Our university and industry customers fly their own sensors and software, indoors and outdoors. We need a research quadcopter of the 650 mm class (between opposite motors), with propeller guards, that they can load, program and repair themselves.

1. We expect to sell 2,000 a year. It is a middle-priced product: cost counts, but not ahead of dependable flight.
2. It carries 1 kg of payload. Take-off mass, everything included, stays within 3.6 kg.
3. It hovers for 10 minutes at 3.6 kg with the payload's power off.
4. Ready to fly, guards included, it fits within 1.0 m by 1.0 m and 400 mm high. For its transport case it comes down to 250 mm high, by hand and without tools.
5. Brushing a flat wall from any side must not bring the wall to a propeller. A guard takes a 35 N push toward its propeller without touching it.
6. It lands level at 1 m/s at full mass without damage. Any foot also takes 30 N sideways.
7. Our customers' payloads bolt to four M3 points on a 100 mm square and draw 22.2 V, up to 10 A, through XT30 plugs. Their mounting must bear 20 N.
8. Crews travel with batteries as hand luggage, so a battery holds no more than 100 Wh. It is changed without tools and cannot be connected the wrong way round.
9. Satellite position and compass heading must stay usable at full motor power.
10. It works outdoors in dry weather, from 0 to 40 °C.
11. Crews change propellers and complete arms with ordinary hand tools. A propeller or arm for the wrong direction of rotation must not fit.

---

**What 3.6 kg asks of each corner**

1. **Loads.** Hover needs 3.6 × 9.81 / 4 = 8.8 N a rotor. I want about twice that for gusts and climbing, so 18 N, and allow for 21 N. A 1 m/s landing brings ½ × 3.6 × 1² = 1.8 J. A 30 N side load at a foot 160 mm below the arm twists the arm with 4.8 N m.

2. **Large, slow propellers.** They are 345 mm across with 114 mm pitch. At 5,250 rpm and 0.16 N m, four take about 4 × 4.7 A; electronics add 0.5 A. Using 80% of a 4.5 Ah pack gives 3.6 / 19.3 × 60 = 11 minutes. Ideal hover power rises as diameter falls: 254 mm propellers would need about 1.36 times the rotor current and give 8 minutes.

3. **Direct drive.** A 350 rpm/V motor gives 0.027 N m/A: 0.19 N m continuously at 7 A against 0.16 in hover, and 0.35 N m at 13 A against 0.32 at 7,500 rpm. A reducer would add wear for torque that isn't needed. The 42 mm steel flux ring has a 1.6 mm wall, relieved to 1.2 at its mouth. At an estimated 1.03 T in the gap it carries 36.8 µWb / 22.6 mm² = 1.63 T, under the 1.7 T I allow. Two 694 bearings carry the shaft; a clip and shim take the thrust.

**Arms that cannot go in wrong**

4. **Carbon tubes, 22 × 20 mm.** Motors stand 325 mm from the centre, half the class size. From motor to clamp is 191 mm. A landing leg at its stop pushes up with 86 N, far more than thrust: 86 × 191 / 331 mm³ = 50 MPa, little for carbon. The bore hides the power, throttle and aerial leads. Aluminium tubes of this size would add about 17 g each.

5. **A 3° cant.** Large rotors turn the aircraft weakly about the vertical. Rolling each arm 3° adds 8.8 × sin 3° × 0.325 = 0.15 N m in hover, about as much as the rotor's own drag torque. A wide and a narrow key on each root plug enter offset slots in the two frame plates. They set the cant and refuse an arm of the wrong hand. Propeller screws are 13 mm apart for one rotation and 11 for the other.

6. **A stacked frame.** Two 2 mm phenolic laminate plates stand 28 mm apart. Die-cast clamps close metal to metal at that height and squeeze a silicone liner on each tube by about 13%. Phenolic insulates, routes cleanly and weighs about half as much as aluminium sheet. It is also the weaker choice, as the check shows.

**A bumper level with the blade tips**

7. **Outward arcs, not full rings.** Each guard's rim covers 144°, so from whichever side a flat wall comes, a rim meets it first. Closing the rings would add about 790 mm of rim, some 42 g a guard, straight out of the payload. The price is open gaps between neighbouring guards: a post can enter there, and fingers can anywhere. So, whatever software the customer loads, a safety switch on the frame must keep the motors dead during handling, with a delay for stepping back, and the pilot needs a motor stop. That need is missed so far. All four throttle signals pass through the power board, so a circuit there could block them; that circuit, the switch's place and a line from the radio that bypasses the flight controller have to be worked out.

8. **Rim height.** The rim spans about 45 to 54 mm above the arm's axis. A resting tip is at 47 and should rise about 6 mm at full thrust. The radial gap is 209 − 4.25 − 172.5 = 32 mm. Spokes and rim are 1.9 mm channels, open below so that the mould draws straight.

**Landing on the motors' own axes**

9. **Sprung legs.** An acetal plunger slides 15 mm against a 4.9 N/mm spring, from 12 to 86 N. Four store 4 × (12 + 86) / 2 × 0.015 = 2.9 J. The landing needs 1.8 J plus 3.6 × 9.81 × 0.015 = 0.5 J. A rigid leg with 2 mm of give would see over 200 N. Legs under the motors leave the belly free for the battery.

**Keeping the compass away from 60 A**

10. **A folding mast.** The receiver board sits about 180 mm above the power board. Mounted on the payload bay it would be about 70 mm away, and the payload would shade it. A fixed mast fails the packed height, so it folds sideways between the rotors. A threaded sleeve locks it, and 6.5 turns free it. The pivot is brass, which doesn't disturb the compass.

**A 99.9 Wh pack that slides in**

11. **Pack.** Six cells give 22.2 V × 4.5 Ah = 99.9 Wh. The pack runs between two guides on to blade contacts; two squeezed latches release it. A rib on one guide meets a rebate in the case, so a reversed pack stops before the contacts. Soft foam fills the 41 − 3.2 − 33.6 = 4.2 mm left beside the cells, which can swell as far as it gives.

12. **Current.** Hover with every outlet loaded takes 4 × 4.7 + 10 + 0.5 = 29.3 A at 22.2 V. Once the pack is down to 21 V, the rotors need 4 × 4.7 × 22.2 / 21 = 19.9 A and the total is 30.4 A, over the XT60's 30 A. Full throttle takes 58.5 A for seconds. The flight controller must hold a minute's mean to 30 A, which such a hover breaks: battery plug and socket need a higher rating, and that limit must follow. Each arm has a 15 A fuse, the payload one of 10 A.

**Making 2,000 a year**

- Guards, propellers, leg housings, guides and root plugs: injection-moulded PA6-GF30. Four guards or legs per aircraft repay a mould. The leg bore is drilled and reamed afterwards, because the plunger needs a parallel bore.
- Battery case: PC-ABS V0, split at mid-height so its end openings need no side cores. Puck: ASA, for sunlight.
- Motor mounts, pinch caps and arm clamps: die-cast A380 with 1.5° draft, then drilled; seats and mounts are tapped. A rib in each mount cools the speed controller.
- Plates: routed, so slots and holes cost no tooling.
- Motor bases, bells, posts and spacers: turned 6061-T6. Plungers: turned acetal, too thick to mould without sinks.
- Bought: tubes, stators, magnets, bearings, cells, radio, aerials, connectors and screws. The ten circuit boards are made to our layouts.

**Putting it together**

1. Build the motors, screw them to their mounts, add the speed controllers and solder the phases.
2. Load each leg with plunger, spring, seat and pin.
3. Thread the leads, clamp each mount to its tube, and screw on the leg.
4. Fit spacers, clamp seats, boards and battery compartment to the bottom plate.
5. Lay in and plug the arms. Close the clamp caps, whose own screws hold them without the top plate.
6. Plug in the mast's lead and close with the top plate, already carrying bay and mast.
7. Fit guards, then propellers, then the battery.

A propeller comes off on two screws. Changing an arm means lifting the top plate. A leg unscrews without freeing the motor but stays tethered by its aerial lead, which runs to the radio.

**Check against the brief**

- Volume: the processes suit 2,000 a year. Price: not costed; parts, moulds and assembly have to be priced before release.
- Payload 1 kg within 3.6 kg: **missed**. The 2,640 g mass budget leaves 960 g; adding up the pieces suggests about 2,810 g, leaving 790 g. So 210 g must come out, as far as load tests allow: guards, legs and clamps need thinner walls, and the plates, too highly stressed for thinner sheet, more openings where little load runs. If that falls short, will the buyer take less payload?
- Hover 10 minutes: 11 calculated; to be tested. With the payload drawing 10 A it is about 7.
- Size: met, 650 mm between opposite motors, about 890 across the guards and 344 high; about 225 packed, by hand.
- Flat wall: met by geometry; each rim covers 144° where its corner needs 90°, 32 mm outside the blade tips. Guard at 35 N: an estimated 11 mm remains to the blade; to be tested with damp nylon.
- Landing at 1 m/s: the springs suffice, 2.3 J needed of 2.9; the laminate plates and clamps, at up to 86 N a leg, are to be tested.
- 30 N sideways: the plunger sees 30 × 62 / 98 mm³ = 19 MPa; the arm clamp's grip is to be tested.
- Payload interfaces: mounting points (four M3, 100 mm square) and plugs (XT30) met, 10 A **missed**. Fuses are usually loaded to 75%: the 10 A fuse allows a steady 7.5 A. It must give way to a 15 A fuse, which allows 11 A. Payload leads must be AWG18 silicone, which bears 16 A; a steady 10 A through the fuse is to be tested in 40 °C air. A 2 mm payload plate under the post screws leaves 4 mm of thread. Bearing 20 N: the top plate reaches an estimated 38 MPa of the 50 I allow the laminate; to be tested.
- Battery: met at 99.9 Wh, tool-free and keyed.
- Position and heading: to be tested at full throttle. The receiver housing's three screws are steel and sit close to the compass; calibration has to take out their fixed error.
- 0 to 40 °C: **missed** for the battery; the rest is to be tested. After minutes at 30 A in 40 °C air, the battery board's edge may reach the 80 °C its case can bear. That is no margin beside lithium cells: the board needs thicker copper and lower-resistance transistors, to be sized before the test.
- Repair and wrong-hand fitting: met. Hex keys of 1.5 and 2 mm free propellers and arms; an 8 mm key can't enter a 6.3 mm slot, nor do propeller holes 13 mm apart suit threads 11 apart.
- Programming: the controller's tray leaves room for a micro USB plug at the open nose; loading a customer's software is to be tested.

One more trade-off: 7,500 rpm takes 24 V, so the full 18 N is there only with a well-charged pack.

**Bare blades, a hot pack and 210 g too many**

The model that follows still lacks five changes: the safety switch with its motor stop, the cooler battery board, the stronger battery plug, the 15 A payload fuse and the lighter parts. It can't be released before the blades, the battery's heat, the plug and the fuse are dealt with; the excess mass holds it up too, unless the buyer takes less payload.

design.py (build123d, millimetres) builds the pieces and their assembly, and ends with product, the parts list, where each made piece names the folder of its shop programs. Its other words: bodies: what moves as one, the first standing still; joins: how the copies of a body hold; joints: a tree, each at 0 in the pose drawn; after: joints that move first; holds_by: the pair that keeps a setting, or hand, or load; stops: copies that meet at the end of a range; springs: their two ends; order: each copy with the way it comes from, and how far; show: about six seconds of the product at work; comes_out: pulls right out; limbs: a latch, tab or flap that bends as part of its piece; carries: the load of its use; yearly: how many are made in a year; spec: the ratings, loads, sizes and flows of such a product; drives: what moves each axis; tools: tool points with their payload; balances: it walks, flies, swims or balances; harnesses: wires and cables with their ends, holds and runs, cut to length. Part 1 of 3:

FILE: design.py
"""Research quadcopter, 650 mm class, with propeller guards, an expansion bay and a slide-in battery. The nose points to +y."""
import math
from bisect import bisect
from functools import cache

from build123d import *


# ---- Layout
MOTOR_REACH = 325  # from the centre to each motor
ARM_Z = 160  # arm axes above the floor, legs fully out
ARM_ANGLES = (45, 135, 225, 315)  # front right, front left, rear left, rear right
SPINS = (1, -1, 1, -1)  # 1 is anticlockwise from above
CANT = 3  # each arm is rolled so that thrust helps the rotor's yaw torque
BLADE_ANGLES = (10, 0, 0, 0)  # propellers against their arms

# ---- Holes
M2, M25, M3 = 2, 2.5, 3
M2_CLEAR, M25_CLEAR, M3_CLEAR = 2.2, 2.7, 3.2
TAPPING_PILOT, TAPPING_CLEAR = 1.7, 2.4  # for 2.2 mm thread-forming screws
BOARD_T, WIRE_HOLE, POLE_HOLE = 1.6, 1.5, 2.8  # plated holes for AWG18 and for AWG12 or a power contact

PLATE_T = 2
FRAME_GAP = 28
FLOOR_Z = ARM_Z - FRAME_GAP / 2  # upper face of the bottom plate
ROOF_Z = ARM_Z + FRAME_GAP / 2  # lower face of the top plate
DECK_Z = ROOF_Z + PLATE_T
BELLY_Z = FLOOR_Z - PLATE_T
PLATE_HALF, PLATE_SIDE = 78, 45  # half width, and half length of a straight side
LOBE_REACH, LOBE_HALF = 135, 17.5
NOSE_Y, NOSE_HALF, NOSE_SHOULDER = 158, 46, (82, 122)
PLATE_CORNER = 3
NOSE_VENTS = [((-76 + 5 * k, 117 - 5 * k), (-51, 142 - 10 * k)) for k in range(4)]  # ends of each slot, left side
NOSE_SLOTS = [((-17, 149), (-11, 149))]
DECK_SLOTS = [((-41, -30), (-41, 30)), ((-33, -30), (-33, 30))]
VENT_W = 2.4
HATCH_AT, HATCH = (0, -17), (28, 18)  # window over the payload sockets
BELLY_WINDOW = (44, 44)
SPACER_D = 5
SPACERS = [(s * x, y) for x, y in ((72, 36), (72, -36), (32, -72), (40, 151)) for s in (1, -1)]
GROMMET_HOLE, GROMMET_BORE, GROMMET_OD, GROMMET_LIP = 8, 5, 11, 1.5
LEAD_TIE, TIE_PITCH = (-36, 76), 11  # holds the battery lead
MAST_GROMMET, DATA_GROMMET = (62, 22), (31, 66)

# ---- Expansion bay and battery compartment
BAY_SIDE, BAY_CORNER = 110, 5
POST_PITCH, POST_D, POST_L = 100, 6, 44
POSTS = [(x * POST_PITCH / 2, y * POST_PITCH / 2) for x, y in ((1, 1), (-1, 1), (-1, -1), (1, -1))]
TAP_DEPTH, DRILL_DEPTH = 7.5, 9.5  # in posts and spacers
BAY_SLOT_AT, BAY_SLOT_L = 41, 66
BAY_VENTS = [((-34, -10 - 8 * k), (-10 - 8 * k, -34)) for k in range(3)]
HANGER_L, HANGERS = 10, [(x, math.copysign(38, y)) for x, y in POSTS]  # beside the posts, so that the compartment unscrews from below
DRIVER_HOLE, SCREW_PASS = 7, 5.5  # under the bay's screws and under the compartment's
TRAY_TOP = BELLY_Z - HANGER_L - PLATE_T  # under the compartment's roof
TRAY_Z = TRAY_TOP - POST_L  # on its floor
TAB_AT, TAB_SLOT, TAB = 45.4, (60, 2.4), (58.1, 2.2)  # slots for guides and contact wall
TRAY_WINDOW, TRAY_WINDOW_PITCH = 28, 36
GUIDE_ENDS, RUNNER_W, RUNNER_T = (-55, 44), 8, 1.2
KEY_RIB, KEY_RIB_Z = (3, 1.6), -16  # on the left guide: how far it stands out, thickness, height from the battery's middle
CONTACT_BODY, CONTACT_SCREWS, CONTACT_BOSS_H = (30, 10), 40, 6
BLADES = ((-10, 6), (-3, 3), (3, 3), (10, 6))  # place and height of the connector's blades

# ---- Arms
TUBE_D, TUBE_BORE, TUBE_L, TUBE_START = 22, 20, 224, 83  # carbon tube 22 x 20
LINER_D, LINER_BORE = 24, 21.8  # stretched over the tube
CLAMP_AT, CLAMP_L, CLAMP_W, COLLAR_T = 111, 46, 35, 8
CLAMP_BORE, CLAMP_RELIEF, CLAMP_SHELL = 23.9, 24.6, 27.6  # the halves close metal to metal; the collars squeeze the liner by 13%, and it swells into the relief between them
CLAMP_SCREWS = [(x * (CLAMP_L - COLLAR_T) / 2, y * 14.5) for x in (-1, 1) for y in (-1, 1)]
CAP_SCREWS = [(0, 16), (0, -16)]  # keep the arm clamped while the top plate is off
PLUG_T, PLUG_W, PLUG_L, PLUG_BORE, PLUG_LUG = 2, 25, 14, 16, 3  # the lug stands in a notch of the tube
KEY_W, NARROW_KEY_W, KEY_SLOT = 8, 5, (1.3, 2.4)  # a slot is so much longer than its key, and so wide

# ---- Arm end: origin where the tube's axis meets the motor's, x outward
SPLIT = 0.3  # half the gap that lets mount and pinch cap grip the tube
POD_X, POD_HALF, POD_CORNER, POD_WALL = (-18, 25), 15, 6, 2
POD_TOP = 13
TUBE_END = TUBE_START + TUBE_L - MOTOR_REACH
NECK_X, NECK_D, THROAT_D = -37, 25.6, 19
HOOD_X, HOOD_SEAM = -19, 0.4  # where the leg's hood follows the pinch cap
PEG_X, PEG_D, PEG_HOLE = -27, 4, 4.2  # pegs of mount and pinch cap stand in the tube and keep the cant
EAR_D, PINCH_H, EAR_H = 6, 8, 4
PINCH_SCREWS = [(-26, 14.6), (-26, -14.6)]
GUARD_CIRCLE = 26.5
GUARD_SCREWS = [(GUARD_CIRCLE * math.cos(math.radians(a)), GUARD_CIRCLE * math.sin(math.radians(a))) for a in (50, -50, 0)]
INNER_SCREWS = [(-9, 18), (-9, -18)]
LEG_SCREWS = INNER_SCREWS + GUARD_SCREWS[:2]
EAR_BORE, EAR_SHANK, EAR_FLANGE = 3.7, 3.72, 5.6  # knurled sleeves, pressed in warm, seat the leg's ears on the mount and take the screws' preload
EAR_SLEEVE = [(0, 0), (1.6, 0), (EAR_SHANK / 2, 0.4), (EAR_SHANK / 2, EAR_H), (EAR_FLANGE / 2, EAR_H), (EAR_FLANGE / 2, EAR_H + 2 * SPLIT), (0, EAR_H + 2 * SPLIT)]
MOTOR_SCREWS = [(12.5, 0), (-12.5, 0), (0, 9.5), (0, -9.5)]  # standard 19 x 25 M3 motor foot
CLIP_ROOM = 9  # in the mount's roof, for the shaft's end and its clip
PHASE_X, PHASE_PITCH, PHASE_SLOT = 17.1, 4, 3.6
BUSH_FLANGE, BUSH_L, BUSH_HOLE = 0.7, 14, 2.1
PHASES = [(PHASE_X, k * PHASE_PITCH) for k in (1, 0, -1)]
ESC_X, ESC_HALF, ESC_SCREWS, ESC_HOLE_DEPTH = (-14.5, 22), 12.4, [(-8, 9.7), (-8, -9.7)], 7
ESC_SUPPLY = [(-11.6, 1.7), (-11.6, -1.7)]
FET_X, RIB_T, RIB_Z, THERMAL_PAD = 7, 3.4, 2, (4, 23, 1)  # the rib cools the transistors, which squeeze the pad by 20%

# ---- Leg. Rows: z, inner x, outer x, half width, inner and outer corner radius
LEG_ROWS = [(-SPLIT, *POD_X, POD_HALF, POD_CORNER, POD_CORNER), (-5, -17.5, 24.7, 14.6, 6, 6), (-15, -10, 23.5, 10.5, 9.6, 4), (-98, -8, 14.5, 8.5, 7.8, 3.5)]
LEG_END = LEG_ROWS[-1][0]
LEG_BORE, LEG_GUIDE, LEG_SHOULDER = 12, 10.2, -86
LEG_TRAVEL = 15
ROD_D, ROD_END = 10, -153
HEAD_H, STEM_D, STEM_H = 8, 7, 15
SPRING_D, SPRING_WIRE, SPRING_FITTED, SPRING_FREE, SPRING_COILS = 11.4, 1.4, 34, 36.5, 8  # 4.9 N/mm, 12 to 86 N: four take up 3.6 kg at 1.1 m/s
SPRING_Z = LEG_SHOULDER + HEAD_H
SEAT_Z = SPRING_Z + SPRING_FITTED
SEAT_H = LEG_ROWS[2][0] - SEAT_Z
SEAT_HEAD, SEAT_KEY = (15, 1.5), 2  # the head stops on the leg's floor with its slot over two keys, which lines up the holes for the pin
SEAT_PIN_Z, SEAT_PIN_D, SEAT_PIN_L = 6, 2.5, 18
BUFFER_D, BUFFER_BORE, BUFFER_T = 8, 4, 3
CONE = math.tan(math.radians(31))  # a 118 degree drill point
ROD_L = LEG_SHOULDER - ROD_END
RING_GROOVE = (9.45, ROD_L + 3, ROD_L + 5)  # root diameter, from, to: a greased O-ring 9 x 1.5, squeezed 13%
FOOT_GROOVE, FOOT_BEAD = (9, 9, 11), 0.2  # a bead in the foot snaps into the rod
PLUNGER = [(0, 0), (4.2, 0), (ROD_D / 2, 0.8), (ROD_D / 2, ROD_L - CONE), (5.9, ROD_L - 0.1 * CONE), (5.9, ROD_L + HEAD_H), (STEM_D / 2, ROD_L + HEAD_H),
           (STEM_D / 2, ROD_L + HEAD_H + STEM_H - 0.5), (3, ROD_L + HEAD_H + STEM_H), (0, ROD_L + HEAD_H + STEM_H)]
SPRING_SEAT = [(0, -1), (BUFFER_D / 2, -1), (BUFFER_D / 2, 0), (5.6, 0), (5.9, 0.3), (5.9, SEAT_H), (SEAT_HEAD[0] / 2, SEAT_H),
               (SEAT_HEAD[0] / 2, SEAT_H + SEAT_HEAD[1]), (0, SEAT_H + SEAT_HEAD[1])]
SEAT_SLOT = (SEAT_KEY + 0.2, SEAT_HEAD[1] + 0.5)
FOOT_D, FOOT_H, FOOT_EDGE, FOOT_NECK, FOOT_BORE = 19, 26, 5.5, 13, 9.7
FOOT_CREASE_AT, FOOT_CREASE_R = (9.4, 14), 0.9  # the groove round the foot
AERIAL, AERIAL_AT, AERIAL_RIB = (0.8, 10, 70), (11.8, 0, -95.9), (3.6, 1.6, 14)  # it stands on the fairing's floor, between a rib and the wall
FAIRING_LEAN = math.degrees(math.atan2(LEG_ROWS[2][2] - LEG_ROWS[3][2], LEG_ROWS[2][0] - LEG_ROWS[3][0]))

# ---- Motor 3510, heights from its foot
MOTOR_D = 42
FOOT_PLATE_D, FOOT_PLATE_T, STATOR_SEAT, BEARING_TUBE_H = 41, 4.5, 14, 24
BEARING = (4, 11, 4)  # 694ZZ: bore, outside, width
BALL_CIRCLE, BALL_D = 7.5, 1.6
BEARING_SEAT = BEARING[1] + 0.02  # a slip fit for retaining compound, which leaves a miniature bearing its radial play
BEARING_ZS = (0, BEARING_TUBE_H - BEARING[2])  # the lower one is flush, so that the clip's groove lies open under the foot
STATOR_D, STATOR_Z, STATOR_H, TEETH = 35, 9.5, 10, 12
MOTOR_BASE = [(0, 0), (20.1, 0), (FOOT_PLATE_D / 2, 0.4), (FOOT_PLATE_D / 2, 3.7), (19.7, FOOT_PLATE_T), (8, FOOT_PLATE_T), (8, STATOR_Z),
              (STATOR_SEAT / 2, STATOR_Z), (STATOR_SEAT / 2, 23.7), (6.7, BEARING_TUBE_H), (0, BEARING_TUBE_H)]
BASE_BORE, BASE_VENT_D, BASE_VENT_R = 9.5, 8, 14
RING_Z, RING_H, RING_BORE = 7.5, 14.5, 38.8
MAGNETS, MAGNET_Z, MAGNET_H, MAGNET_T, MAGNET_ARC = 14, 9, 11, 1.5, 20
RING_MOUTH, RING_MOUTH_H = 39.6, MAGNET_Z - RING_Z  # below the magnets the ring is relieved for the joints of the phase leads
BELL_Z, BELL_H, BELL_SEAT = 20, 11, 20
BELL_SPIGOT = RING_BORE + 0.08  # pressed into the flux ring
COMB_H, COMB_NOTCH, COMB_R, COMB_T = 1.5, 6.75, RING_BORE / 2 - 0.3, 1  # a notched rim under the spigot spaces the magnets within 0.1
BELL = [(0, -COMB_H), (COMB_R, -COMB_H), (COMB_R, 0), (BELL_SPIGOT / 2, 0.4), (BELL_SPIGOT / 2, 2), (MOTOR_D / 2, 2), (MOTOR_D / 2, 3), (11, 6.5), (BELL_SEAT / 2, 6.5),
        (BELL_SEAT / 2, 10.7), (9.7, BELL_H), (0, BELL_H)]
BELL_HOLLOW = [(0, -COMB_H), (COMB_R - COMB_T, -COMB_H), (COMB_R - COMB_T, 1.8), (10, 4.5), (0, 4.5)]
BELL_VENTS, BELL_VENT_R, BELL_VENT = 6, 14.3, (10, 5.4)
SHAFT_D, SHAFT_Z, SHAFT_L, SHAFT_HOLE = 4, -2.5, 37.5, 3.98
CLIP_GROOVE = (3.2, 1.4, 2.1)  # DIN 6799 3.2: diameter, from, to
SHIM_T, GRUB_Z = 0.5, 8.5

# ---- Propeller 345 x 114. Rows: radius, leading edge, trailing edge, thickness, height of the pitch axis
PROP_PITCH, ROOT_SLOPE, CAMBER, TRAILING_EDGE = 114, 0.3, 0.035, 0.6
BLADE_ROWS = [(9, 7, -7, 3.8, 5), (27, 9.5, -13, 3.2, 4.8), (45, 12, -20, 2.6, 4.5), (63, 13, -22, 2.3, 4.3), (81, 12.6, -21, 2.1, 4.1), (99, 11.7, -19, 1.9, 3.9),
              (117, 10.4, -16.5, 1.7, 3.7), (135, 8.8, -14, 1.5, 3.5), (151, 7, -11.7, 1.3, 3.3), (164, 4.2, -9.6, 1.1, 3.1), (172.5, -1.5, -7.5, 0.9, 3)]
HUB_D, HUB_H, HUB_WALL, HUB_PLATE_D, HUB_PLATE_T = 27, 10, 2, 26, 1.5
PROP_SCREWS = {spin: [(x, 0), (-x, 0)] for spin, x in ((1, 6.5), (-1, 5.5))}  # each hand screws only onto its own bell
PROP_Z = BELL_Z + BELL_H

# ---- Guard
GUARD_R, GUARD_ARC, GUARD_SPOKE, GUARD_CORNER = 209, 72, 24, 12
RIM = (8.5, 9)  # width, height; it stands level with the blade tips and spans their path, from rest to full thrust
END_SPOKE, MID_SPOKE, MID_SPOKE_TIP = (14, 10), (12, 11), (8.5, 7)  # in damp glass-filled nylon, 70 N or more on the rim bring a spoke to the blade
SPOKE_BLEND = (19, 24)  # each spoke flares into the hub: width there, length
GUARD_WALL = 1.9  # channel section, open below
GUARD_HUB, GUARD_HUB_ARC = [(22, POD_TOP), (22.2, 16), (32, 16), (33, 15), (33.3, 2), (30.5, 2), (30.3, POD_TOP)], 94
GUARD_RISE = [(15, 4), (35, 4.4), (60, 5.6), (90, 7.7), (120, 10.5), (150, 14.6), (172, 20.6), (187, 30.5), (197, 39.6), (204, 44.2), (211, 45.6), (225, 45.8)]  # radius, underside

# ---- Battery, about its own centre
PACK = (88, 139, 41)
PACK_WALL, PACK_CORNER, PACK_EDGE = 1.6, 5, 2.5
PACK_AT = (0, TAB_AT - TAB[1] / 2 - PACK[1] / 2, TRAY_Z + POST_L / 2)
RECESS_X, RECESS_Y = 37.6, (-46, 0)
KEYWAY = (3.5, 6)  # a rebate in the lower left edge passes the guide's rib; any other way round, the pack stops at the mouth
LATCH_X, LATCH_H, LATCH_TIP, BARB_X, BARB_Y, LATCH_SWING = (40.6, 43.6), 11, -42, 45.4, -24, 4.5
SEAM_LIP, SEAM_GAPS = 1, (64, 34)  # the lip that locates the lid, and its breaks at the rear and front openings
WELD_RIDGE, WELD_SINK = 0.35, 0.15  # the lip ends in an energy director of 90 degrees; the lid sinks so far as it melts
BUTTON_X, BUTTON_D = 22, 13
LIGHTS, LIGHT = [-27 + 9.5 * k for k in range(4)], (3, 9)
CELL, CELLS, CELL_Y = (66, 102, 5.6), 6, -6
CELL_PAD = (56, 90, 3)  # soft open-cell foam, squeezed 30%; the case leaves the cells 4.2, or 12%, to swell
CELL_STOP, CELL_PLAY = (20, 1.2, 6), 1  # a rib at each end of the cells
PACK_BOARD = (83, 36.5)
CELL_LEADS, BALANCE_AT, GAUGE_SOCKET = ((-28, 0), (28, 13)), (-24, 11.5), (-22, -11)  # x and z
BMS_Y, GAUGE_Y = 58.7, -61.4  # the boards' undersides

# ---- Avionics
POWER_APOTHEM, POWER_WING, POWER_POST_L = 40, (140, 32), 10
POWER_SCREWS = [(x, y) for x in (-52, 52) for y in (-11.5, 11.5)]
POWER_Z = FLOOR_Z + POWER_POST_L
XT60, XT60_MOUTH = (15.5, 8.2), 77  # across the plug; where the sockets open
XT60_POLES, XT60_POLE_HOLE = [(XT60_MOUTH - 16.4, y) for y in (3.6, -3.6)], 2.7  # XT60PW-M: minus, plus
XT60_TABS, XT60_TAB_SLOT = [(XT60_MOUTH - 10.4, y) for y in (6.75, -6.75)], (1.7, 0.6)  # its two soldered fixing tabs
XT60_Z = POWER_Z + BOARD_T + XT60[1] / 2
RADIO, RADIO_Y = (44, 34, 9), 68
RADIO_SCREWS = [(x, y) for x in (-18, 18) for y in (-10, 13)]
CASE, CASE_Y, CASE_WALL, CASE_TRAY_H, CASE_LID_H = (57, 45), 126, 1.5, 5, 8
CASE_EAR, CASE_EAR_T = (13.3, 9), 2
DAMPER_D, DAMPER_H, DAMPER_WALL = 12, 8, 0.8  # 0.54 N/mm upright, 0.17 sideways: the 52 g controller swings at 32 and 18 Hz, under the rotors' 75 to 250
DAMPER_NECK, DAMPER_BORE, DAMPER_SEAT, DAMPER_LIP = 5, 3, 7, 1.2
CASE_Z = FLOOR_Z + DAMPER_H + CASE_EAR_T  # the split between tray and lid
CASE_SCREWS = [(x, y) for x in (-22, 22) for y in (-16, 16)]
DAMPERS = [(x, y) for x in (-36, 36) for y in (-16, 16)]
CONTROL_BOARD, PLUG_BAYS, PLUG_BAY_DEPTH = (52, 40), (35, 24), 6.5
LENS_Y, LENS_W, LENS, LENS_SCREWS, LENS_BOSS_H, LIGHT_BOARD = -72, 30, (10, 15, 9), [(-10.5, 0), (10.5, 0)], 5, (27, 18)

# ---- Mast, heights from the top plate
MAST_AT = (67, -6)
FLANGE_D, FLANGE_T, FLANGE_CIRCLE = 22, 4, 8.3
FORK_D, FORK_H, FORK_SLOT = 12, 17, 4
HINGE_Z, HINGE_PIN_D = 13, 2
TONGUE = (3.9, 8)
FORK_SLOT_Y = TONGUE[1] / 2 + 0.05 - FORK_D  # middle of the slot, which runs out on the side that the mast folds to
MAST_THREAD, SLEEVE_LIFT = 10, 6.5  # M10 x 1, and the lift that frees the hinge
MAST_BASE = [(0, 0), (FLANGE_D / 2, 0), (FLANGE_D / 2, 3.6), (10.6, FLANGE_T), (FORK_D / 2, FLANGE_T), (FORK_D / 2, 16.7), (5.7, FORK_H), (0, FORK_H)]
PIVOT_SHOULDER, PIVOT_TOP, SOCKET_DEPTH = 7.2, 23, 10  # from the pin
TAIL_R = 3  # the tongue ends in a ball round the pin, which swings clear of the slot's end
MAST_PIVOT = [(TAIL_R, 0), (TONGUE[1] / 2, 1), (TONGUE[1] / 2, PIVOT_SHOULDER), (4.4, PIVOT_SHOULDER), (MAST_THREAD / 2, 7.8), (MAST_THREAD / 2, 22.3), (4.3, PIVOT_TOP), (0, PIVOT_TOP)]
SLEEVE_D, SLEEVE_H, SKIRT_H, SKIRT_BORE = 15, 16.5, 3, 12.2
MAST_D, MAST_L, MAST_SOCKET = 4, 125, 4.1
MAST_Z = HINGE_Z + PIVOT_TOP - SOCKET_DEPTH
PLATFORM_D, PLATFORM_H, PLATFORM_DEPTH, PUCK_PAD_T = 20, 9, 6, 1
PLATFORM = [(0, 0), (3.2, 0), (3.5, 0.3), (3.5, 5.5), (5.5, 7.5), (PLATFORM_D / 2, 7.5), (PLATFORM_D / 2, PLATFORM_H), (0, PLATFORM_H)]
PLATFORM_Z = MAST_Z + MAST_L - PLATFORM_DEPTH
PUCK_Z = PLATFORM_Z + PLATFORM_H + PUCK_PAD_T
PUCK_D, PUCK_SPLIT, PUCK_H, PUCK_WALL, POINTER_R = 66, 3.5, 13, 1.5, 42
PUCK_CIRCLE, PUCK_BOARD_D, PUCK_SOCKET_X, PATCH = 24, 58, -15, (25, 25, 4)

# ---- Pin order of the signal leads
LINK_NETS = ["+5V", "+5V", "GND", "GND", "PWM1", "PWM2", "PWM3", "PWM4", "LIGHT", "VSENSE", "SMB_SDA", "SMB_SCL"]
GNSS_NETS = ["+5V", "GNSS_RX", "GNSS_TX", "MAG_SCL", "MAG_SDA", "GND"]
RADIO_NETS = ["+5V", "RADIO_RX", "RADIO_TX", "SBUS", "GND"]
LIGHT_NETS = ["+5V", "LIGHT", "GND", "GND"]
GAUGE_NETS = ["+3V3", "LAMP1", "LAMP2", "LAMP3", "LAMP4", "KEY", "GND"]
BALANCE_NETS = [*(f"CELL{k}" for k in range(CELLS + 1)), "NTC", "GND"]

UP = (Align.CENTER, Align.CENTER, Align.MIN)
DOWN = (Align.CENTER, Align.CENTER, Align.MAX)


# ---- Helpers
def turned(x, y, angle):
    c, s = math.cos(math.radians(angle)), math.sin(math.radians(angle))
    return x * c - y * s, x * s + y * c


def ring(radius, count, start=0):
    return [turned(radius, 0, start + 360 * k / count) for k in range(count)]


def both_sides(slots):
    return slots + [tuple((-x, y) for x, y in slot) for slot in slots]


def half_section(points):
    with BuildSketch(Plane.XZ) as section:
        with BuildLine():
            Polyline(*points, close=True)
        make_face()
    return section.sketch


def drilled(d, mouth, depth):
    """Half section of a blind hole on the z axis, with the drill's point; a negative depth runs down."""
    return half_section([(0, mouth), (d / 2, mouth), (d / 2, mouth + depth), (0, mouth + depth + math.copysign(d / 2 * CONE, depth))])


def slots(ends, width):
    with BuildSketch() as sketch:
        for a, b in ends:
            SlotCenterPoint(((a[0] + b[0]) / 2, (a[1] + b[1]) / 2), b, width)
    return sketch.sketch


def circles(places, d, z=0):
    with BuildSketch(Plane.XY.offset(z)) as sketch:
        with Locations(*places):
            Circle(d / 2)
    return sketch.sketch


CLAMP_HOLES = [turned(CLAMP_AT + x, y, a) for a in ARM_ANGLES for x, y in CLAMP_SCREWS]
FLANGE_SCREWS = ring(FLANGE_CIRCLE, 4, 45)
MAST_HOLES = [(MAST_AT[0] + x, MAST_AT[1] + y) for x, y in FLANGE_SCREWS]
RADIO_HOLES = [(x, RADIO_Y + y) for x, y in RADIO_SCREWS]
DAMPER_HOLES = [(x, CASE_Y + y) for x, y in DAMPERS]
PUCK_SCREWS = ring(PUCK_CIRCLE, 3)


# ---- Centre frame
def frame_plate(side):
    """What top (1) and bottom (-1) plate share: outline, clamp and spacer holes, and the vents in the nose.
    The slots for an arm's keys lie to either side of its axis, which sets the cant; the wide one is on top for an anticlockwise rotor."""
    right = [(PLATE_SIDE, -PLATE_HALF), turned(LOBE_REACH, -LOBE_HALF, -45), turned(LOBE_REACH, LOBE_HALF, -45), (PLATE_HALF, -PLATE_SIDE), (PLATE_HALF, PLATE_SIDE),
             turned(LOBE_REACH, -LOBE_HALF, 45), turned(LOBE_REACH, LOBE_HALF, 45), NOSE_SHOULDER, (NOSE_HALF, NOSE_Y)]
    with BuildPart() as plate:
        with BuildSketch() as outline:
            Polygon(*right, *[(-x, y) for x, y in reversed(right)], align=None)
            fillet(outline.vertices(), PLATE_CORNER)
            for angle, spin in zip(ARM_ANGLES, SPINS):
                aside = -side * spin * (FRAME_GAP + PLATE_T) / 2 * math.tan(math.radians(CANT))
                with Locations(turned(TUBE_START - PLUG_T / 2, aside, angle)):
                    SlotOverall((KEY_W if side == spin else NARROW_KEY_W) + KEY_SLOT[0], KEY_SLOT[1], rotation=angle + 90, mode=Mode.SUBTRACT)
            with Locations((0, LENS_Y - PLUG_T / 2)):
                SlotOverall(KEY_W + KEY_SLOT[0], KEY_SLOT[1], mode=Mode.SUBTRACT)
        extrude(amount=PLATE_T)
        extrude(slots(both_sides(NOSE_VENTS + NOSE_SLOTS), VENT_W), PLATE_T, mode=Mode.SUBTRACT)
        with Locations(*CLAMP_HOLES, *SPACERS):
            Hole(M25_CLEAR / 2)
    return plate.part


def make_top_plate():
    with BuildPart() as plate:
        add(frame_plate(1))
        extrude(slots(both_sides(DECK_SLOTS), VENT_W), PLATE_T, mode=Mode.SUBTRACT)
        with BuildSketch():
            with Locations(HATCH_AT):
                RectangleRounded(*HATCH, PLATE_CORNER)
        extrude(amount=PLATE_T, mode=Mode.SUBTRACT)
        with Locations(*POSTS):
            Hole(M3_CLEAR / 2)
        with Locations(*MAST_HOLES):
            Hole(M25_CLEAR / 2)
        with Locations(MAST_GROMMET):
            Hole(GROMMET_HOLE / 2)
    return plate.part


def make_bottom_plate():
    with BuildPart() as plate:
        add(frame_plate(-1))
        with BuildSketch():
            RectangleRounded(*BELLY_WINDOW, BAY_CORNER)
            with Locations((0, CASE_Y - 4)):
                RectangleRounded(*HATCH, PLATE_CORNER)  # for a gimbal's lead
        extrude(amount=PLATE_T, mode=Mode.SUBTRACT)
        with Locations(*POWER_SCREWS, *RADIO_HOLES, *HANGERS):
            Hole(M25_CLEAR / 2)
        with Locations(*DAMPER_HOLES):
            Hole(DAMPER_NECK / 2)
        with Locations(*POSTS):
            Hole(DRIVER_HOLE / 2)
        with Locations(LEAD_TIE), GridLocations(0, TIE_PITCH, 1, 2):
            Hole(M3_CLEAR / 2)
        with Locations(DATA_GROMMET):
            Hole(GROMMET_HOLE / 2)
    return plate.part


def make_bay_plate():
    with BuildPart() as plate:
        with BuildSketch():
            RectangleRounded(BAY_SIDE, BAY_SIDE, BAY_CORNER)
            with PolarLocations(BAY_SLOT_AT, 4):
                SlotOverall(BAY_SLOT_L, VENT_W, rotation=90, mode=Mode.SUBTRACT)
        extrude(amount=PLATE_T)
        extrude(slots(both_sides(BAY_VENTS), VENT_W), PLATE_T, mode=Mode.SUBTRACT)
        with Locations(*POSTS):
            Hole(M3_CLEAR / 2)
    return plate.part


def make_compartment_plate():
    with BuildPart() as plate:
        with BuildSketch():
            RectangleRounded(BAY_SIDE, BAY_SIDE, BAY_CORNER)
            with PolarLocations(TAB_AT, 4):
                SlotOverall(*TAB_SLOT, rotation=90, mode=Mode.SUBTRACT)
            with GridLocations(TRAY_WINDOW_PITCH, TRAY_WINDOW_PITCH, 2, 2):
                RectangleRounded(TRAY_WINDOW, TRAY_WINDOW, BAY_CORNER, mode=Mode.SUBTRACT)
        extrude(amount=PLATE_T)
        with Locations(*POSTS):
            Hole(M3_CLEAR / 2)
        with Locations(*HANGERS):
            Hole(M25_CLEAR / 2)
        with Locations(*[(y, x) for x, y in HANGERS]):
            Hole(SCREW_PASS / 2)  # the floor lies turned by 90 degrees, so that the roof's screws and their driver pass it
    return plate.part


def pillar(d, length, thread):
    with BuildPart() as post:
        Cylinder(d / 2, length, align=UP)
        chamfer(post.edges().filter_by(GeomType.CIRCLE), 0.3)
        revolve(drilled(thread, 0, DRILL_DEPTH), Axis.Z, mode=Mode.SUBTRACT)
        revolve(drilled(thread, length, -DRILL_DEPTH), Axis.Z, mode=Mode.SUBTRACT)
    return post.part


def make_bay_post():
    return pillar(POST_D, POST_L, M3)


def make_frame_spacer():
    return pillar(SPACER_D, FRAME_GAP, M25)


@cache
def clamp_casting():
    """Half of an arm clamp, above the tube's axis x: a shell with two ears, between two collars."""
    with BuildPart() as clamp:
        with BuildSketch():
            with GridLocations(CLAMP_L - COLLAR_T, 0, 2, 1):
                RectangleRounded(COLLAR_T, CLAMP_W, 2)
        extrude(amount=FRAME_GAP / 2, taper=1.5)
        extrude(slots([CAP_SCREWS], EAR_D), EAR_H, taper=1.5)
        with BuildSketch(Plane.YZ):
            Circle(CLAMP_SHELL / 2)
        extrude(amount=(CLAMP_L - COLLAR_T) / 2, both=True)
        split(bisect_by=Plane.XY)
        land = CLAMP_L / 2 - COLLAR_T
        bore = [(CLAMP_L, 0), (CLAMP_L, -CLAMP_BORE / 2), (land, -CLAMP_BORE / 2), (land - 1, -CLAMP_RELIEF / 2)]
        revolve(half_section([*bore, *[(-x, r) for x, r in reversed(bore)]]), Axis.X, mode=Mode.SUBTRACT)
    return clamp.part


def make_clamp_seat():
    with BuildPart() as seat:
        add(clamp_casting())
        with Locations(*CLAMP_SCREWS, *CAP_SCREWS):
            Hole(M25 / 2)
    return seat.part


def make_clamp_cap():
    with BuildPart() as cap:
        add(clamp_casting())
        with Locations(*CLAMP_SCREWS, *CAP_SCREWS):
            Hole(M25_CLEAR / 2)
    return cap.part


def tube(d, bore, length):
    with BuildPart() as sleeve:
        Cylinder(d / 2, length, align=UP)
        Hole(bore / 2)
    return sleeve.part


def make_arm_liner():
    return tube(LINER_D, LINER_BORE, CLAMP_L)


def make_arm_tube():
    with BuildPart() as arm:
        add(tube(TUBE_D, TUBE_BORE, TUBE_L))
        with Locations((0, 0, MOTOR_REACH + PEG_X - TUBE_START)):
            Cylinder(PEG_HOLE / 2, 2 * TUBE_D, rotation=(90, 0, 0), mode=Mode.SUBTRACT)
        with BuildSketch(Plane.XZ):
            SlotCenterToCenter(2 * PLUG_LUG, PLUG_LUG + 0.05, rotation=90)
        extrude(amount=-TUBE_D, mode=Mode.SUBTRACT)
    return arm.part


def keyed_flange(width, play=0.2, lower_key=KEY_W):
    """Stands between the two plates, with a key in a slot of each."""
    with BuildSketch() as flange:
        RectangleRounded(width, FRAME_GAP - play, 3)
        for key, end in ((KEY_W, Align.MIN), (lower_key, Align.MAX)):
            RectangleRounded(key, FRAME_GAP / 2 + PLATE_T - 0.2, 0.6, align=(Align.CENTER, end))
    return flange.sketch


def make_root_plug():
    with BuildPart() as plug:
        extrude(keyed_flange(PLUG_W, 1.2, NARROW_KEY_W), -PLUG_T)
        with BuildSketch():
            with Locations((0, TUBE_BORE / 2)):
                Rectangle(PLUG_LUG, TUBE_D - TUBE_BORE - 0.2)
        extrude(amount=PLUG_LUG, taper=1)
        revolve(half_section([(0, 0), (TUBE_BORE / 2 - 0.1, 0), (TUBE_BORE / 2 - 0.23, PLUG_L - 0.6), (TUBE_BORE / 2 - 0.6, PLUG_L), (0, PLUG_L)]), Axis.Z)
        revolve(half_section([(0, -PLUG_T), (PLUG_BORE / 2 + 1, -PLUG_T), (PLUG_BORE / 2, -1), (PLUG_BORE / 2 + 0.2, PLUG_L), (0, PLUG_L)]), Axis.Z, mode=Mode.SUBTRACT)
    return plug.part


# ---- Arm end
def pod_section(z, x0, x1, half, inner_r, outer_r, wall=0):
    with BuildSketch(Plane.XY.offset(z)) as section:
        with Locations(((x0 + x1) / 2, 0)):
            Rectangle(x1 - x0 - 2 * wall, 2 * (half - wall))
        fillet(section.vertices().group_by(Axis.X)[-1], outer_r - wall)
        fillet(section.vertices().group_by(Axis.X)[0], inner_r - wall)
    return section.sketch


def ears(places, z, length):
    """Screw bosses, each with a web of that length toward the pod."""
    with BuildSketch(Plane.XY.offset(z)) as sketch:
        for x, y in places:
            way = Vector(0 if x < 0 else x, y).normalized()
            SlotCenterPoint(Vector(x, y) - way * length / 2, (x, y), EAR_D)
    return sketch.sketch


def neck(side, start, end=None):
    """Half the sleeve round the tube's end, above (1) or below (-1) the split; without an end it runs into the pod."""
    outer = [(end, side * SPLIT), (end - 0.4, side * 14)] if end else [(-11, side * SPLIT), (-7, side * 7), (-9, side * 14)]
    with BuildPart() as half:
        with BuildSketch(Plane.YZ.offset(NECK_X - 1)):
            Circle(NECK_D / 2)
        extrude(amount=-NECK_X)
        extrude(half_section([(start, side * SPLIT), *outer, (start + 0.4, side * 14)]), POD_HALF, both=True, mode=Mode.INTERSECT)
    return half.part


def tube_seat():
    """The bore for the tube with its two pegs, and the throat for the leads."""
    with BuildPart() as bore:
        with BuildSketch(Plane.YZ.offset(TUBE_END + 1)):
            Circle(TUBE_D / 2)
        extrude(amount=NECK_X)
        with BuildSketch(Plane.YZ.offset(TUBE_END)):
            Circle(THROAT_D / 2)
        extrude(amount=12)
        for side in (1, -1):
            extrude(circles([(PEG_X, 0)], PEG_D, side * (TUBE_D / 2 + 0.2)), -side * 1.5, taper=2, mode=Mode.SUBTRACT)
    return bore.part


@cache
def mount_casting():
    with BuildPart() as mount:
        extrude(pod_section(SPLIT, *LEG_ROWS[0][1:]), POD_TOP - SPLIT, taper=1.5)
        add(neck(1, NECK_X))
        extrude(ears(GUARD_SCREWS, SPLIT, 9), POD_TOP - SPLIT, taper=1.5)
        extrude(ears(PINCH_SCREWS + INNER_SCREWS, SPLIT, 6), PINCH_H, taper=1.5)
        extrude(pod_section(SPLIT, *LEG_ROWS[0][1:], POD_WALL), POD_TOP - POD_WALL - SPLIT, taper=1.5, mode=Mode.SUBTRACT)
        add(tube_seat(), mode=Mode.SUBTRACT)
        with BuildSketch(Plane.XY.offset(POD_TOP - 1)):
            with Locations((FET_X, 0)):
                Rectangle(RIB_T + 0.5, 2 * POD_HALF - POD_WALL)
        extrude(amount=RIB_Z - POD_TOP + 1, taper=1.5)
        with BuildSketch(Plane.XY.offset(POD_TOP - 1)):
            with Locations(*[(x, y + math.copysign(0.9, y)) for x, y in ESC_SCREWS]):
                RectangleRounded(4.8, 6.8, 1.2)  # bosses for the speed controller
        extrude(amount=SPLIT - POD_TOP + 1, taper=1.5)
        with Locations(*MOTOR_SCREWS):
            Hole(M3_CLEAR / 2)
        Hole(CLIP_ROOM / 2)
        with BuildSketch(Plane.XY.offset(POD_TOP)):
            with Locations((PHASE_X, 0)):
                SlotCenterToCenter(2 * PHASE_PITCH, PHASE_SLOT, rotation=90)
        extrude(amount=-POD_WALL, mode=Mode.SUBTRACT)
    return mount.part


def make_motor_mount():
    with BuildPart() as mount:
        add(mount_casting())
        with Locations(*GUARD_SCREWS, *PINCH_SCREWS, *INNER_SCREWS):
            Hole(M25 / 2)
        with Locations(*[(x, y, SPLIT) for x, y in ESC_SCREWS]):
            Cylinder(M2 / 2, ESC_HOLE_DEPTH, align=UP, mode=Mode.SUBTRACT)
    return mount.part


@cache
def pinch_casting():
    """The lower half of the clamp on the tube's end."""
    with BuildPart() as cap:
        add(neck(-1, NECK_X, HOOD_X - HOOD_SEAM))
        extrude(ears(PINCH_SCREWS, -SPLIT, 6), -PINCH_H, taper=1.5)
        add(tube_seat(), mode=Mode.SUBTRACT)
    return cap.part


def make_pinch_cap():
    with BuildPart() as cap:
        add(pinch_casting())
        with Locations(*PINCH_SCREWS):
            Hole(M25_CLEAR / 2)
    return cap.part


@cache
def leg_moulding():
    """Cover of the motor mount, damper tube and aerial fairing in one, before the bore is drilled."""
    floor = LEG_ROWS[2][0]
    with BuildPart() as pocket:
        loft([pod_section(*row, POD_WALL) for row in LEG_ROWS[2:]], ruled=True)
        revolve(half_section([(0, floor), (8.1, floor), (9, LEG_END), (0, LEG_END)]), Axis.Z, mode=Mode.SUBTRACT)
        extrude(half_section([(5.5, floor), (7, LEG_END + POD_WALL), (30, LEG_END + POD_WALL), (30, floor)]), POD_HALF, both=True, mode=Mode.INTERSECT)
        with BuildSketch(Plane.XY.offset(LEG_END + POD_WALL)):
            with Locations((AERIAL_AT[0] - 0.1, 0)):
                Rectangle(*AERIAL_RIB[:2], align=(Align.MAX, Align.CENTER))
        extrude(amount=AERIAL_RIB[2], taper=1, mode=Mode.SUBTRACT)
    with BuildPart() as props:  # hold the speed controller up against its thermal pad
        with BuildSketch(Plane.XY.offset(floor)):
            with Locations((PHASE_X, 0)), GridLocations(0, 2 * ESC_HALF, 1, 2):
                Rectangle(1.6, 5)
        extrude(amount=SPLIT - BOARD_T - floor, taper=1)
        with BuildSketch(Plane.XY.offset(floor)):
            with GridLocations(0, SEAT_HEAD[0] + 2.4, 1, 2):
                Rectangle(SEAT_KEY, 4)  # keys for the spring seat
        extrude(amount=SEAT_HEAD[1], taper=3)
        loft([pod_section(*row, POD_WALL / 2) for row in LEG_ROWS[:3]], ruled=True, mode=Mode.INTERSECT)
    with BuildPart() as leg:
        loft([pod_section(*row) for row in LEG_ROWS], ruled=True)
        fillet(leg.edges().group_by(Axis.Z)[0], 1)
        add(neck(-1, HOOD_X))
        extrude(ears(LEG_SCREWS, -SPLIT, 9), -EAR_H, taper=1.5)
        loft([pod_section(*row, POD_WALL) for row in LEG_ROWS[:3]], ruled=True, mode=Mode.SUBTRACT)
        add(pocket.part, mode=Mode.SUBTRACT)
        add(props.part)
        add(tube_seat(), mode=Mode.SUBTRACT)
        revolve(half_section([(0, floor), (6.5, floor), (6.2, floor - 15), (5.8, floor - 16), (5.3, LEG_SHOULDER + 1), (4.7, LEG_SHOULDER),
                              (4.85, LEG_END), (0, LEG_END)]), Axis.Z, mode=Mode.SUBTRACT)
    return leg.part


def make_leg_housing():
    with BuildPart() as leg:
        add(leg_moulding())
        revolve(drilled(LEG_BORE, LEG_ROWS[2][0], LEG_SHOULDER - LEG_ROWS[2][0]), Axis.Z, mode=Mode.SUBTRACT)
        Hole(LEG_GUIDE / 2)
        extrude(circles(LEG_SCREWS, EAR_BORE), -SPLIT - EAR_H, mode=Mode.SUBTRACT)
        with Locations((0, 0, SEAT_Z + SEAT_PIN_Z)):
            Cylinder(SEAT_PIN_D / 2, 2 * POD_HALF, rotation=(90, 0, 0), mode=Mode.SUBTRACT)
    return leg.part


def make_ear_sleeve():
    with BuildPart() as sleeve:
        revolve(half_section(EAR_SLEEVE), Axis.Z)
        Hole(M25_CLEAR / 2)
    return sleeve.part


def make_plunger():
    with BuildPart() as plunger:
        revolve(half_section(PLUNGER), Axis.Z)
        for root, low, high in (RING_GROOVE, FOOT_GROOVE):
            revolve(half_section([(root / 2, low), (LEG_BORE, low), (LEG_BORE, high), (root / 2, high)]), Axis.Z, mode=Mode.SUBTRACT)
    return plunger.part


def make_spring_seat():
    with BuildPart() as seat:
        revolve(half_section(SPRING_SEAT), Axis.Z)
        Hole(BUFFER_BORE / 2)  # vents the room behind the plunger
        with Locations((0, 0, SPRING_SEAT[-1][1])):
            Box(SEAT_SLOT[0], 2 * SEAT_HEAD[0], SEAT_SLOT[1], align=DOWN, mode=Mode.SUBTRACT)
        with Locations((0, 0, SEAT_PIN_Z)):
            Cylinder(M25_CLEAR / 2, LEG_BORE, rotation=(90, 0, 0), mode=Mode.SUBTRACT)
    return seat.part


def make_leg_spring():
    return tube(SPRING_D, SPRING_D - 2 * SPRING_WIRE, SPRING_FITTED)


def make_leg_buffer():
    return tube(BUFFER_D, BUFFER_BORE, BUFFER_T)

def make_foot():
    sole, bore, (_, low, high) = ARM_Z + ROD_END, FOOT_BORE / 2, FOOT_GROOVE
    bead = [(bore, sole + high), (bore - FOOT_BEAD, sole + high - 0.5), (bore - FOOT_BEAD, sole + low + 0.5), (bore, sole + low)]
    with BuildPart() as foot:
        with BuildSketch(Plane.XZ):
            with BuildLine():
                Polyline((FOOT_NECK / 2, FOOT_H), (bore + 0.5, FOOT_H), (bore, FOOT_H - 0.5), *bead, (bore, sole), (0, sole), (0, 0), (FOOT_D / 2 - FOOT_EDGE, 0))
                RadiusArc((FOOT_D / 2 - FOOT_EDGE, 0), (FOOT_D / 2, FOOT_EDGE), -FOOT_EDGE)
                TangentArc((FOOT_D / 2, FOOT_EDGE), (FOOT_NECK / 2, FOOT_H), tangent=(0, 1))
            make_face()
            with Locations(FOOT_CREASE_AT):
                Circle(FOOT_CREASE_R, mode=Mode.SUBTRACT)
        revolve(axis=Axis.Z)
    return foot.part


# ---- Motor
def make_motor_base():
    seat = BEARING_SEAT / 2
    with BuildPart() as base:
        revolve(half_section(MOTOR_BASE), Axis.Z)
        Hole(BASE_BORE / 2)
        for mouth, floor in ((0, BEARING_ZS[0] + BEARING[2]), (BEARING_TUBE_H, BEARING_ZS[1])):  # seats for 694 bearings
            lead = math.copysign(0.3, floor - mouth)
            revolve(half_section([(0, mouth), (seat + 0.3, mouth), (seat, mouth + lead), (seat, floor), (0, floor)]), Axis.Z, mode=Mode.SUBTRACT)
        extrude(circles(MOTOR_SCREWS, M3), FOOT_PLATE_T, mode=Mode.SUBTRACT)
        with Locations(*ring(BASE_VENT_R, 4, 45)):
            Hole(BASE_VENT_D / 2)
        extrude(slots([PHASES[::2]], PHASE_SLOT), FOOT_PLATE_T, mode=Mode.SUBTRACT)
    return base.part


def make_lead_bush():
    """Takes the phase leads through motor base and mount, and holds their ends over their holes in the speed controller."""
    with BuildPart() as bush:
        extrude(slots([PHASES[::2]], PHASE_SLOT + 1), BUSH_FLANGE)
        extrude(slots([PHASES[::2]], PHASE_SLOT + 0.2), -BUSH_L, taper=1)
        with Locations(*PHASES):
            Hole(BUSH_HOLE / 2)
    return bush.part


def rotor_bell(spin):
    with BuildPart() as bell:
        revolve(half_section(BELL), Axis.Z)
        revolve(half_section(BELL_HOLLOW), Axis.Z, mode=Mode.SUBTRACT)
        Hole(SHAFT_HOLE / 2)
        with BuildSketch():
            with PolarLocations(BELL_VENT_R, BELL_VENTS):
                SlotOverall(*BELL_VENT, rotation=90)
        extrude(amount=BELL_H, mode=Mode.SUBTRACT)
        with BuildSketch():
            with PolarLocations(RING_BORE / 2, MAGNETS):
                Rectangle(3 * MAGNET_T, COMB_NOTCH)
        extrude(amount=-COMB_H, mode=Mode.SUBTRACT)
        with Locations(*PROP_SCREWS[spin]):
            Hole(M3 / 2)
        with Locations((0, 0, GRUB_Z)):
            Cylinder(M3 / 2, BELL_SEAT, rotation=(-90, 0, 0), align=UP, mode=Mode.SUBTRACT)
    return bell.part


def make_bell():
    return rotor_bell(1)


def make_bell_cw():
    return rotor_bell(-1)


def make_flux_ring():
    with BuildPart() as yoke:
        add(tube(MOTOR_D, RING_BORE, RING_H))
        Cylinder(RING_MOUTH / 2, RING_MOUTH_H, align=UP, mode=Mode.SUBTRACT)
    return yoke.part


def make_motor_shaft():
    root, low, high = CLIP_GROOVE
    with BuildPart() as shaft:
        Cylinder(SHAFT_D / 2, SHAFT_L, align=UP)
        chamfer(shaft.edges().filter_by(GeomType.CIRCLE), 0.3)
        revolve(half_section([(root / 2, low), (SHAFT_D, low), (SHAFT_D, high), (root / 2, high)]), Axis.Z, mode=Mode.SUBTRACT)
    return shaft.part


def make_stator():
    with BuildPart() as stator:
        with BuildSketch():
            Circle(STATOR_D / 2)
            Circle(STATOR_D / 2 - 1.2, mode=Mode.SUBTRACT)
            with PolarLocations(STATOR_D / 2, TEETH, 180 / TEETH):
                Rectangle(4, 2, mode=Mode.SUBTRACT)
            with PolarLocations(12.6, TEETH):
                Rectangle(8, 2.4)
            Circle(9)
        extrude(amount=STATOR_H)
        Hole(STATOR_SEAT / 2 + 0.02)
    return stator.part


def make_windings():
    with BuildPart() as coils:
        with BuildSketch(Plane.YZ.offset(9.6)):
            with Locations((0, STATOR_H / 2)):
                RectangleRounded(4.8, STATOR_H + 4, 2)
                Rectangle(2.4, STATOR_H, mode=Mode.SUBTRACT)
        coil = extrude(amount=6.2, mode=Mode.PRIVATE)
        with PolarLocations(0, TEETH):
            add(coil)
        revolve(half_section([(10, -2.6), (12, -2.6), (12, -1.2), (10, -1.2)]), Axis.Z)  # links between the coils
        with Locations((PHASE_X - 2.2, 0, -1)):
            Box(7, 2 * PHASE_PITCH + 2.6, 1.8, align=DOWN)  # sleeved joints to the three leads
    return coils.part


def make_magnet():
    outer = RING_BORE / 2 - 0.03
    with BuildPart() as magnet:
        revolve(half_section([(outer - MAGNET_T, 0), (outer, 0), (outer, MAGNET_H), (outer - MAGNET_T, MAGNET_H)]), Axis.Z, MAGNET_ARC)
    return magnet.part


def make_bearing_outer():
    with BuildPart() as outer:
        add(tube(BEARING[1], 6.2, BEARING[2]))
        with Locations((0, 0, BEARING[2] / 2)):
            Cylinder((BALL_CIRCLE + BALL_D) / 2 + 0.01, BALL_D + 0.02, mode=Mode.SUBTRACT)
    return outer.part


def make_bearing_inner():
    with BuildPart() as inner:
        Cylinder(3.05, BEARING[2], align=UP)
        with Locations((0, 0, BEARING[2] / 2)):
            Cylinder((BALL_CIRCLE + BALL_D) / 2, BALL_D)
        Hole(BEARING[0] / 2)
    return inner.part


def make_shim():
    return tube(6, SHAFT_D + 0.1, SHIM_T)


def make_wave_washer():
    return make_shim()


def make_e_clip():
    with BuildPart() as clip:
        with BuildSketch():
            Circle(3.5)
            Circle(CLIP_GROOVE[0] / 2, mode=Mode.SUBTRACT)
            Rectangle(4, 2.7, align=(Align.MIN, Align.CENTER), mode=Mode.SUBTRACT)
        extrude(amount=0.6)
    return clip.part


# ---- Propeller
def camber_point(row, u, spin):
    """The point of a blade's mean line at u, 0 on the leading edge and 1 on the trailing edge."""
    radius, lead, trail, _, z = row
    y = lead + (trail - lead) * u
    slope = min(PROP_PITCH / (2 * math.pi * radius), ROOT_SLOPE)
    return Vector(radius, spin * y, z + slope * y + 4 * CAMBER * (lead - trail) * u * (1 - u))


def aerofoil(row, spin):
    stations = (0.015, 0.06, 0.16, 0.32, 0.5, 0.75, 1)
    half = [Vector(0, 0, (row[3] - TRAILING_EDGE / 3) * 1.3 * math.sqrt(u) * (1 - u) + TRAILING_EDGE / 2 * u) for u in stations]
    upper = [camber_point(row, u, spin) + h for u, h in zip(stations, half)]
    lower = [camber_point(row, u, spin) - h for u, h in zip(stations, half)]
    along = [math.sqrt(u) for u in stations]
    skin = Edge.make_spline([*upper[::-1], camber_point(row, 0, spin), *lower], parameters=[*(1 - s for s in along[::-1]), 1, *(1 + s for s in along)])
    return Face(Wire([skin, Edge.make_line(lower[-1], upper[-1])]))


def propeller(spin):
    with BuildPart() as prop:
        blade = loft([aerofoil(row, spin) for row in BLADE_ROWS], mode=Mode.PRIVATE)
        revolve(half_section([(0, 0), (HUB_D / 2 - 1, 0), (HUB_D / 2 - 0.1, 0.9), (HUB_D / 2, HUB_H / 2), (HUB_D / 2 - 0.1, HUB_H), (0, HUB_H)]).rotate(Axis.Z, 90), Axis.Z)
        with PolarLocations(0, 2):
            add(blade)
        with BuildSketch(Plane.XY.offset(HUB_H)) as pockets:  # cored on both sides of the web that ties the blades
            Circle(HUB_D / 2 - HUB_WALL)
            Rectangle(HUB_D, 3, mode=Mode.SUBTRACT)
            SlotCenterToCenter(2 * PROP_SCREWS[spin][0][0], 6.6, mode=Mode.SUBTRACT)
        extrude(amount=HUB_WALL - HUB_H, taper=1, mode=Mode.SUBTRACT)
        Cylinder((SHAFT_D + 0.15) / 2, HUB_H - HUB_WALL, align=UP, mode=Mode.SUBTRACT)
        with Locations(*PROP_SCREWS[spin]):
            Hole(M3_CLEAR / 2)
    return prop.part


def make_propeller_ccw():
    return propeller(1)


def make_propeller_cw():
    return propeller(-1)


def make_hub_plate():
    with BuildPart() as plate:
        Cylinder(HUB_PLATE_D / 2, HUB_PLATE_T, align=UP)
        extrude(slots(zip(*PROP_SCREWS.values()), M3_CLEAR), HUB_PLATE_T, mode=Mode.SUBTRACT)  # for either hand
    return plate.part


# ---- Guard
@cache
def rise_curve():
    curve = Edge.make_spline([Vector(r, z) for r, z in GUARD_RISE])
    return [tuple(curve @ (k / 200))[:2] for k in range(201)]


def underside(radius):
    points = rise_curve()
    k = bisect(points, (radius,))
    (r0, z0), (r1, z1) = points[k - 1], points[k]
    return z0 + (z1 - z0) * (radius - r0) / (r1 - r0)


def below_guard(lift=0):
    """All that lies under the guard's dished underside."""
    with BuildPart() as dish:
        with BuildSketch(Plane.XZ.rotated((0, 0, 180))):
            with BuildLine():
                curve = Spline(*[(r, z + lift) for r, z in GUARD_RISE])
                Polyline(curve @ 1, (GUARD_RISE[-1][0], -20), (GUARD_RISE[0][0], -20), curve @ 0)
            make_face()
        revolve(axis=Axis.Z)
    return dish.part


def bar_section(place, heading, size, wall):
    """A crowned, drafted section of spoke or rim, square to its heading; with wall, the channel inside it."""
    half, high, below = size[0] / 2 - wall, size[1] - 1.15 * wall, 5
    plane = Plane((*place, underside(math.hypot(*place))), x_dir=(*turned(0, 1, heading), 0), z_dir=(*turned(1, 0, heading), 0))
    with BuildSketch(plane) as section:
        Polygon((-half - 0.05 * below, -below), (half + 0.05 * below, -below), (half - 0.05 * high, high), (0.05 * high - half, high), align=None)
        fillet(section.vertices().group_by(Axis.Y)[-1], 3 - wall)
    return section.sketch.face()


def spoke(angle, start, end, root, tip, wall):
    def size(radius):
        along = radius - GUARD_HUB[2][0]
        t, flare = along / (end - GUARD_HUB[2][0]), max(1 - along / SPOKE_BLEND[1], 0) ** 3
        return root[0] + (tip[0] - root[0]) * t + (SPOKE_BLEND[0] - root[0]) * flare, root[1] + (tip[1] - root[1]) * t ** 2

    radii = [start + (end - start) * (k / 22) ** 1.3 for k in range(23)]
    return [bar_section(turned(r, 0, angle), angle, size(r), wall) for r in radii]


def guard_bars(wall):
    start = 35 if wall else 31.2
    bend_at = math.sqrt((GUARD_R - GUARD_CORNER) ** 2 - GUARD_CORNER ** 2)
    lost = math.degrees(math.atan2(GUARD_CORNER, bend_at))  # of the rim's arc, to each corner
    with BuildPart() as bars:
        loft([bar_section(turned(GUARD_R, 0, a), a + 90, RIM, wall) for a in ((GUARD_ARC - lost) * k / 24 for k in range(-24, 25))])
        for side in (1, -1):
            turns = [(90 + lost) * k / 6 for k in range(7)]
            corner = [(bend_at + turned(0, GUARD_CORNER, -t)[0], side * (turned(0, GUARD_CORNER, -t)[1] - GUARD_CORNER)) for t in turns]
            loft([bar_section(turned(*p, side * GUARD_ARC), side * (GUARD_ARC - t), RIM, wall) for p, t in zip(corner, turns)])
            loft(spoke(side * GUARD_ARC, start, bend_at, END_SPOKE, RIM, wall))
            loft(spoke(side * GUARD_SPOKE, start, GUARD_R, MID_SPOKE, MID_SPOKE_TIP, wall))
    return bars.part


def make_guard():
    with BuildPart() as guard:
        revolve(half_section(GUARD_HUB).rotate(Axis.Z, -GUARD_HUB_ARC), Axis.Z, 2 * GUARD_HUB_ARC)
        add(guard_bars(0))
        add(guard_bars(GUARD_WALL).moved(Location((0, 0, -0.05))), mode=Mode.SUBTRACT)
        add(below_guard(), mode=Mode.SUBTRACT)
        with Locations(*GUARD_SCREWS):
            Hole(M25_CLEAR / 2)
    return guard.part


# ---- Battery
def pack_outline(inset):
    x, y, recess = PACK[0] / 2 - inset, PACK[1] / 2 - inset, RECESS_X - inset
    right = [(x, -y), (x, RECESS_Y[0] - inset), (recess, RECESS_Y[0] - inset), (recess, RECESS_Y[1] + inset), (x, RECESS_Y[1] + inset), (x, y)]
    with BuildSketch() as outline:
        Polygon(*right, *[(-a, b) for a, b in reversed(right)], align=None)
        fillet([v for v in outline.vertices() if abs(v.Y) > y - 1], PACK_CORNER - inset)
    return outline.sketch


def keyway(inset):
    """The rebate in the tub; with an inset, also the wall behind it."""
    with BuildPart() as rebate:
        with BuildSketch(Plane.XY.offset(KEYWAY[1] + inset - PACK[2] / 2)):
            with Locations((-PACK[0] / 2, RECESS_Y[1] - 1)):
                Rectangle(2 * (KEYWAY[0] + inset), PACK[1], align=(Align.CENTER, Align.MIN))
        extrude(amount=-2 * KEYWAY[1], taper=-1)
    return rebate.part


def pack_body(side):
    with BuildPart() as body:
        extrude(pack_outline(0), side * PACK[2] / 2, taper=1)
        fillet(body.edges().group_by(Axis.Z)[-1 if side > 0 else 0], PACK_EDGE)
        if side < 0:
            add(keyway(0), mode=Mode.SUBTRACT)
    return body.part


def pack_shell(side):
    """The half of the case above (1) or below (-1) the seam, with slots for both boards and half of each opening."""
    depth, inner_x = PACK[2] / 2 - PACK_WALL, PACK[0] / 2 - PACK_WALL
    with BuildPart() as room:
        extrude(pack_outline(PACK_WALL), side * depth, taper=1)
        if side < 0:
            add(keyway(PACK_WALL), mode=Mode.SUBTRACT)
        with BuildSketch(Plane.XY.offset(side * depth)):
            for middle in (BMS_Y + BOARD_T / 2, GAUGE_Y - BOARD_T / 2):
                with Locations((0, middle)), GridLocations(2 * inner_x - 2.4, BOARD_T + 1.8, 2, 2):
                    Rectangle(3.4, 1.5)
        extrude(amount=-side * (depth - 3), taper=0.6, mode=Mode.SUBTRACT)
    with BuildPart() as shell:
        add(pack_body(side))
        add(room.part, mode=Mode.SUBTRACT)
        with BuildSketch(Plane.XY.offset(side * depth)):
            with Locations((0, CELL_Y)), GridLocations(0, CELL[1] + 2 * CELL_PLAY + CELL_STOP[1], 1, 2):
                Rectangle(*CELL_STOP[:2])
        extrude(amount=-side * CELL_STOP[2], taper=1)
        with BuildSketch(Plane.XZ.offset(PACK[1] / 2)):
            with Locations((BUTTON_X, 0)):
                Circle(BUTTON_D / 2)
            with Locations(*[(x, 0) for x in LIGHTS]):
                SlotOverall(LIGHT[1] + 0.2, LIGHT[0] + 0.2, rotation=90)
        extrude(amount=-PACK_WALL - 0.5, mode=Mode.SUBTRACT)
        wide, high = CONTACT_BODY[0] / 2 + 0.2, side * (CONTACT_BODY[1] / 2 + 0.1)
        with BuildSketch(Plane.XZ.offset(-PACK[1] / 2)):
            with BuildLine():
                Polyline((-wide - 0.1, 0), (wide + 0.1, 0), (wide, high), (-wide, high), close=True)
            make_face()
        extrude(amount=PACK_WALL + 0.5, both=True, mode=Mode.SUBTRACT)
    return shell.part


def seam_band(outer, inner, play=0):
    """A band along the wall between two insets, broken at the openings."""
    with BuildSketch() as band:
        add(pack_outline(outer))
        add(pack_outline(inner), mode=Mode.SUBTRACT)
        for gap, end in zip(SEAM_GAPS, (Align.MAX, Align.MIN)):
            Rectangle(gap + play, PACK[1], align=(Align.CENTER, end), mode=Mode.SUBTRACT)
    return band.sketch


def make_battery_lid():
    with BuildPart() as lid:
        add(pack_shell(1))
        extrude(seam_band(PACK_WALL / 2, PACK_WALL + 0.5), SEAM_LIP + WELD_RIDGE - WELD_SINK, mode=Mode.SUBTRACT)
    return lid.part
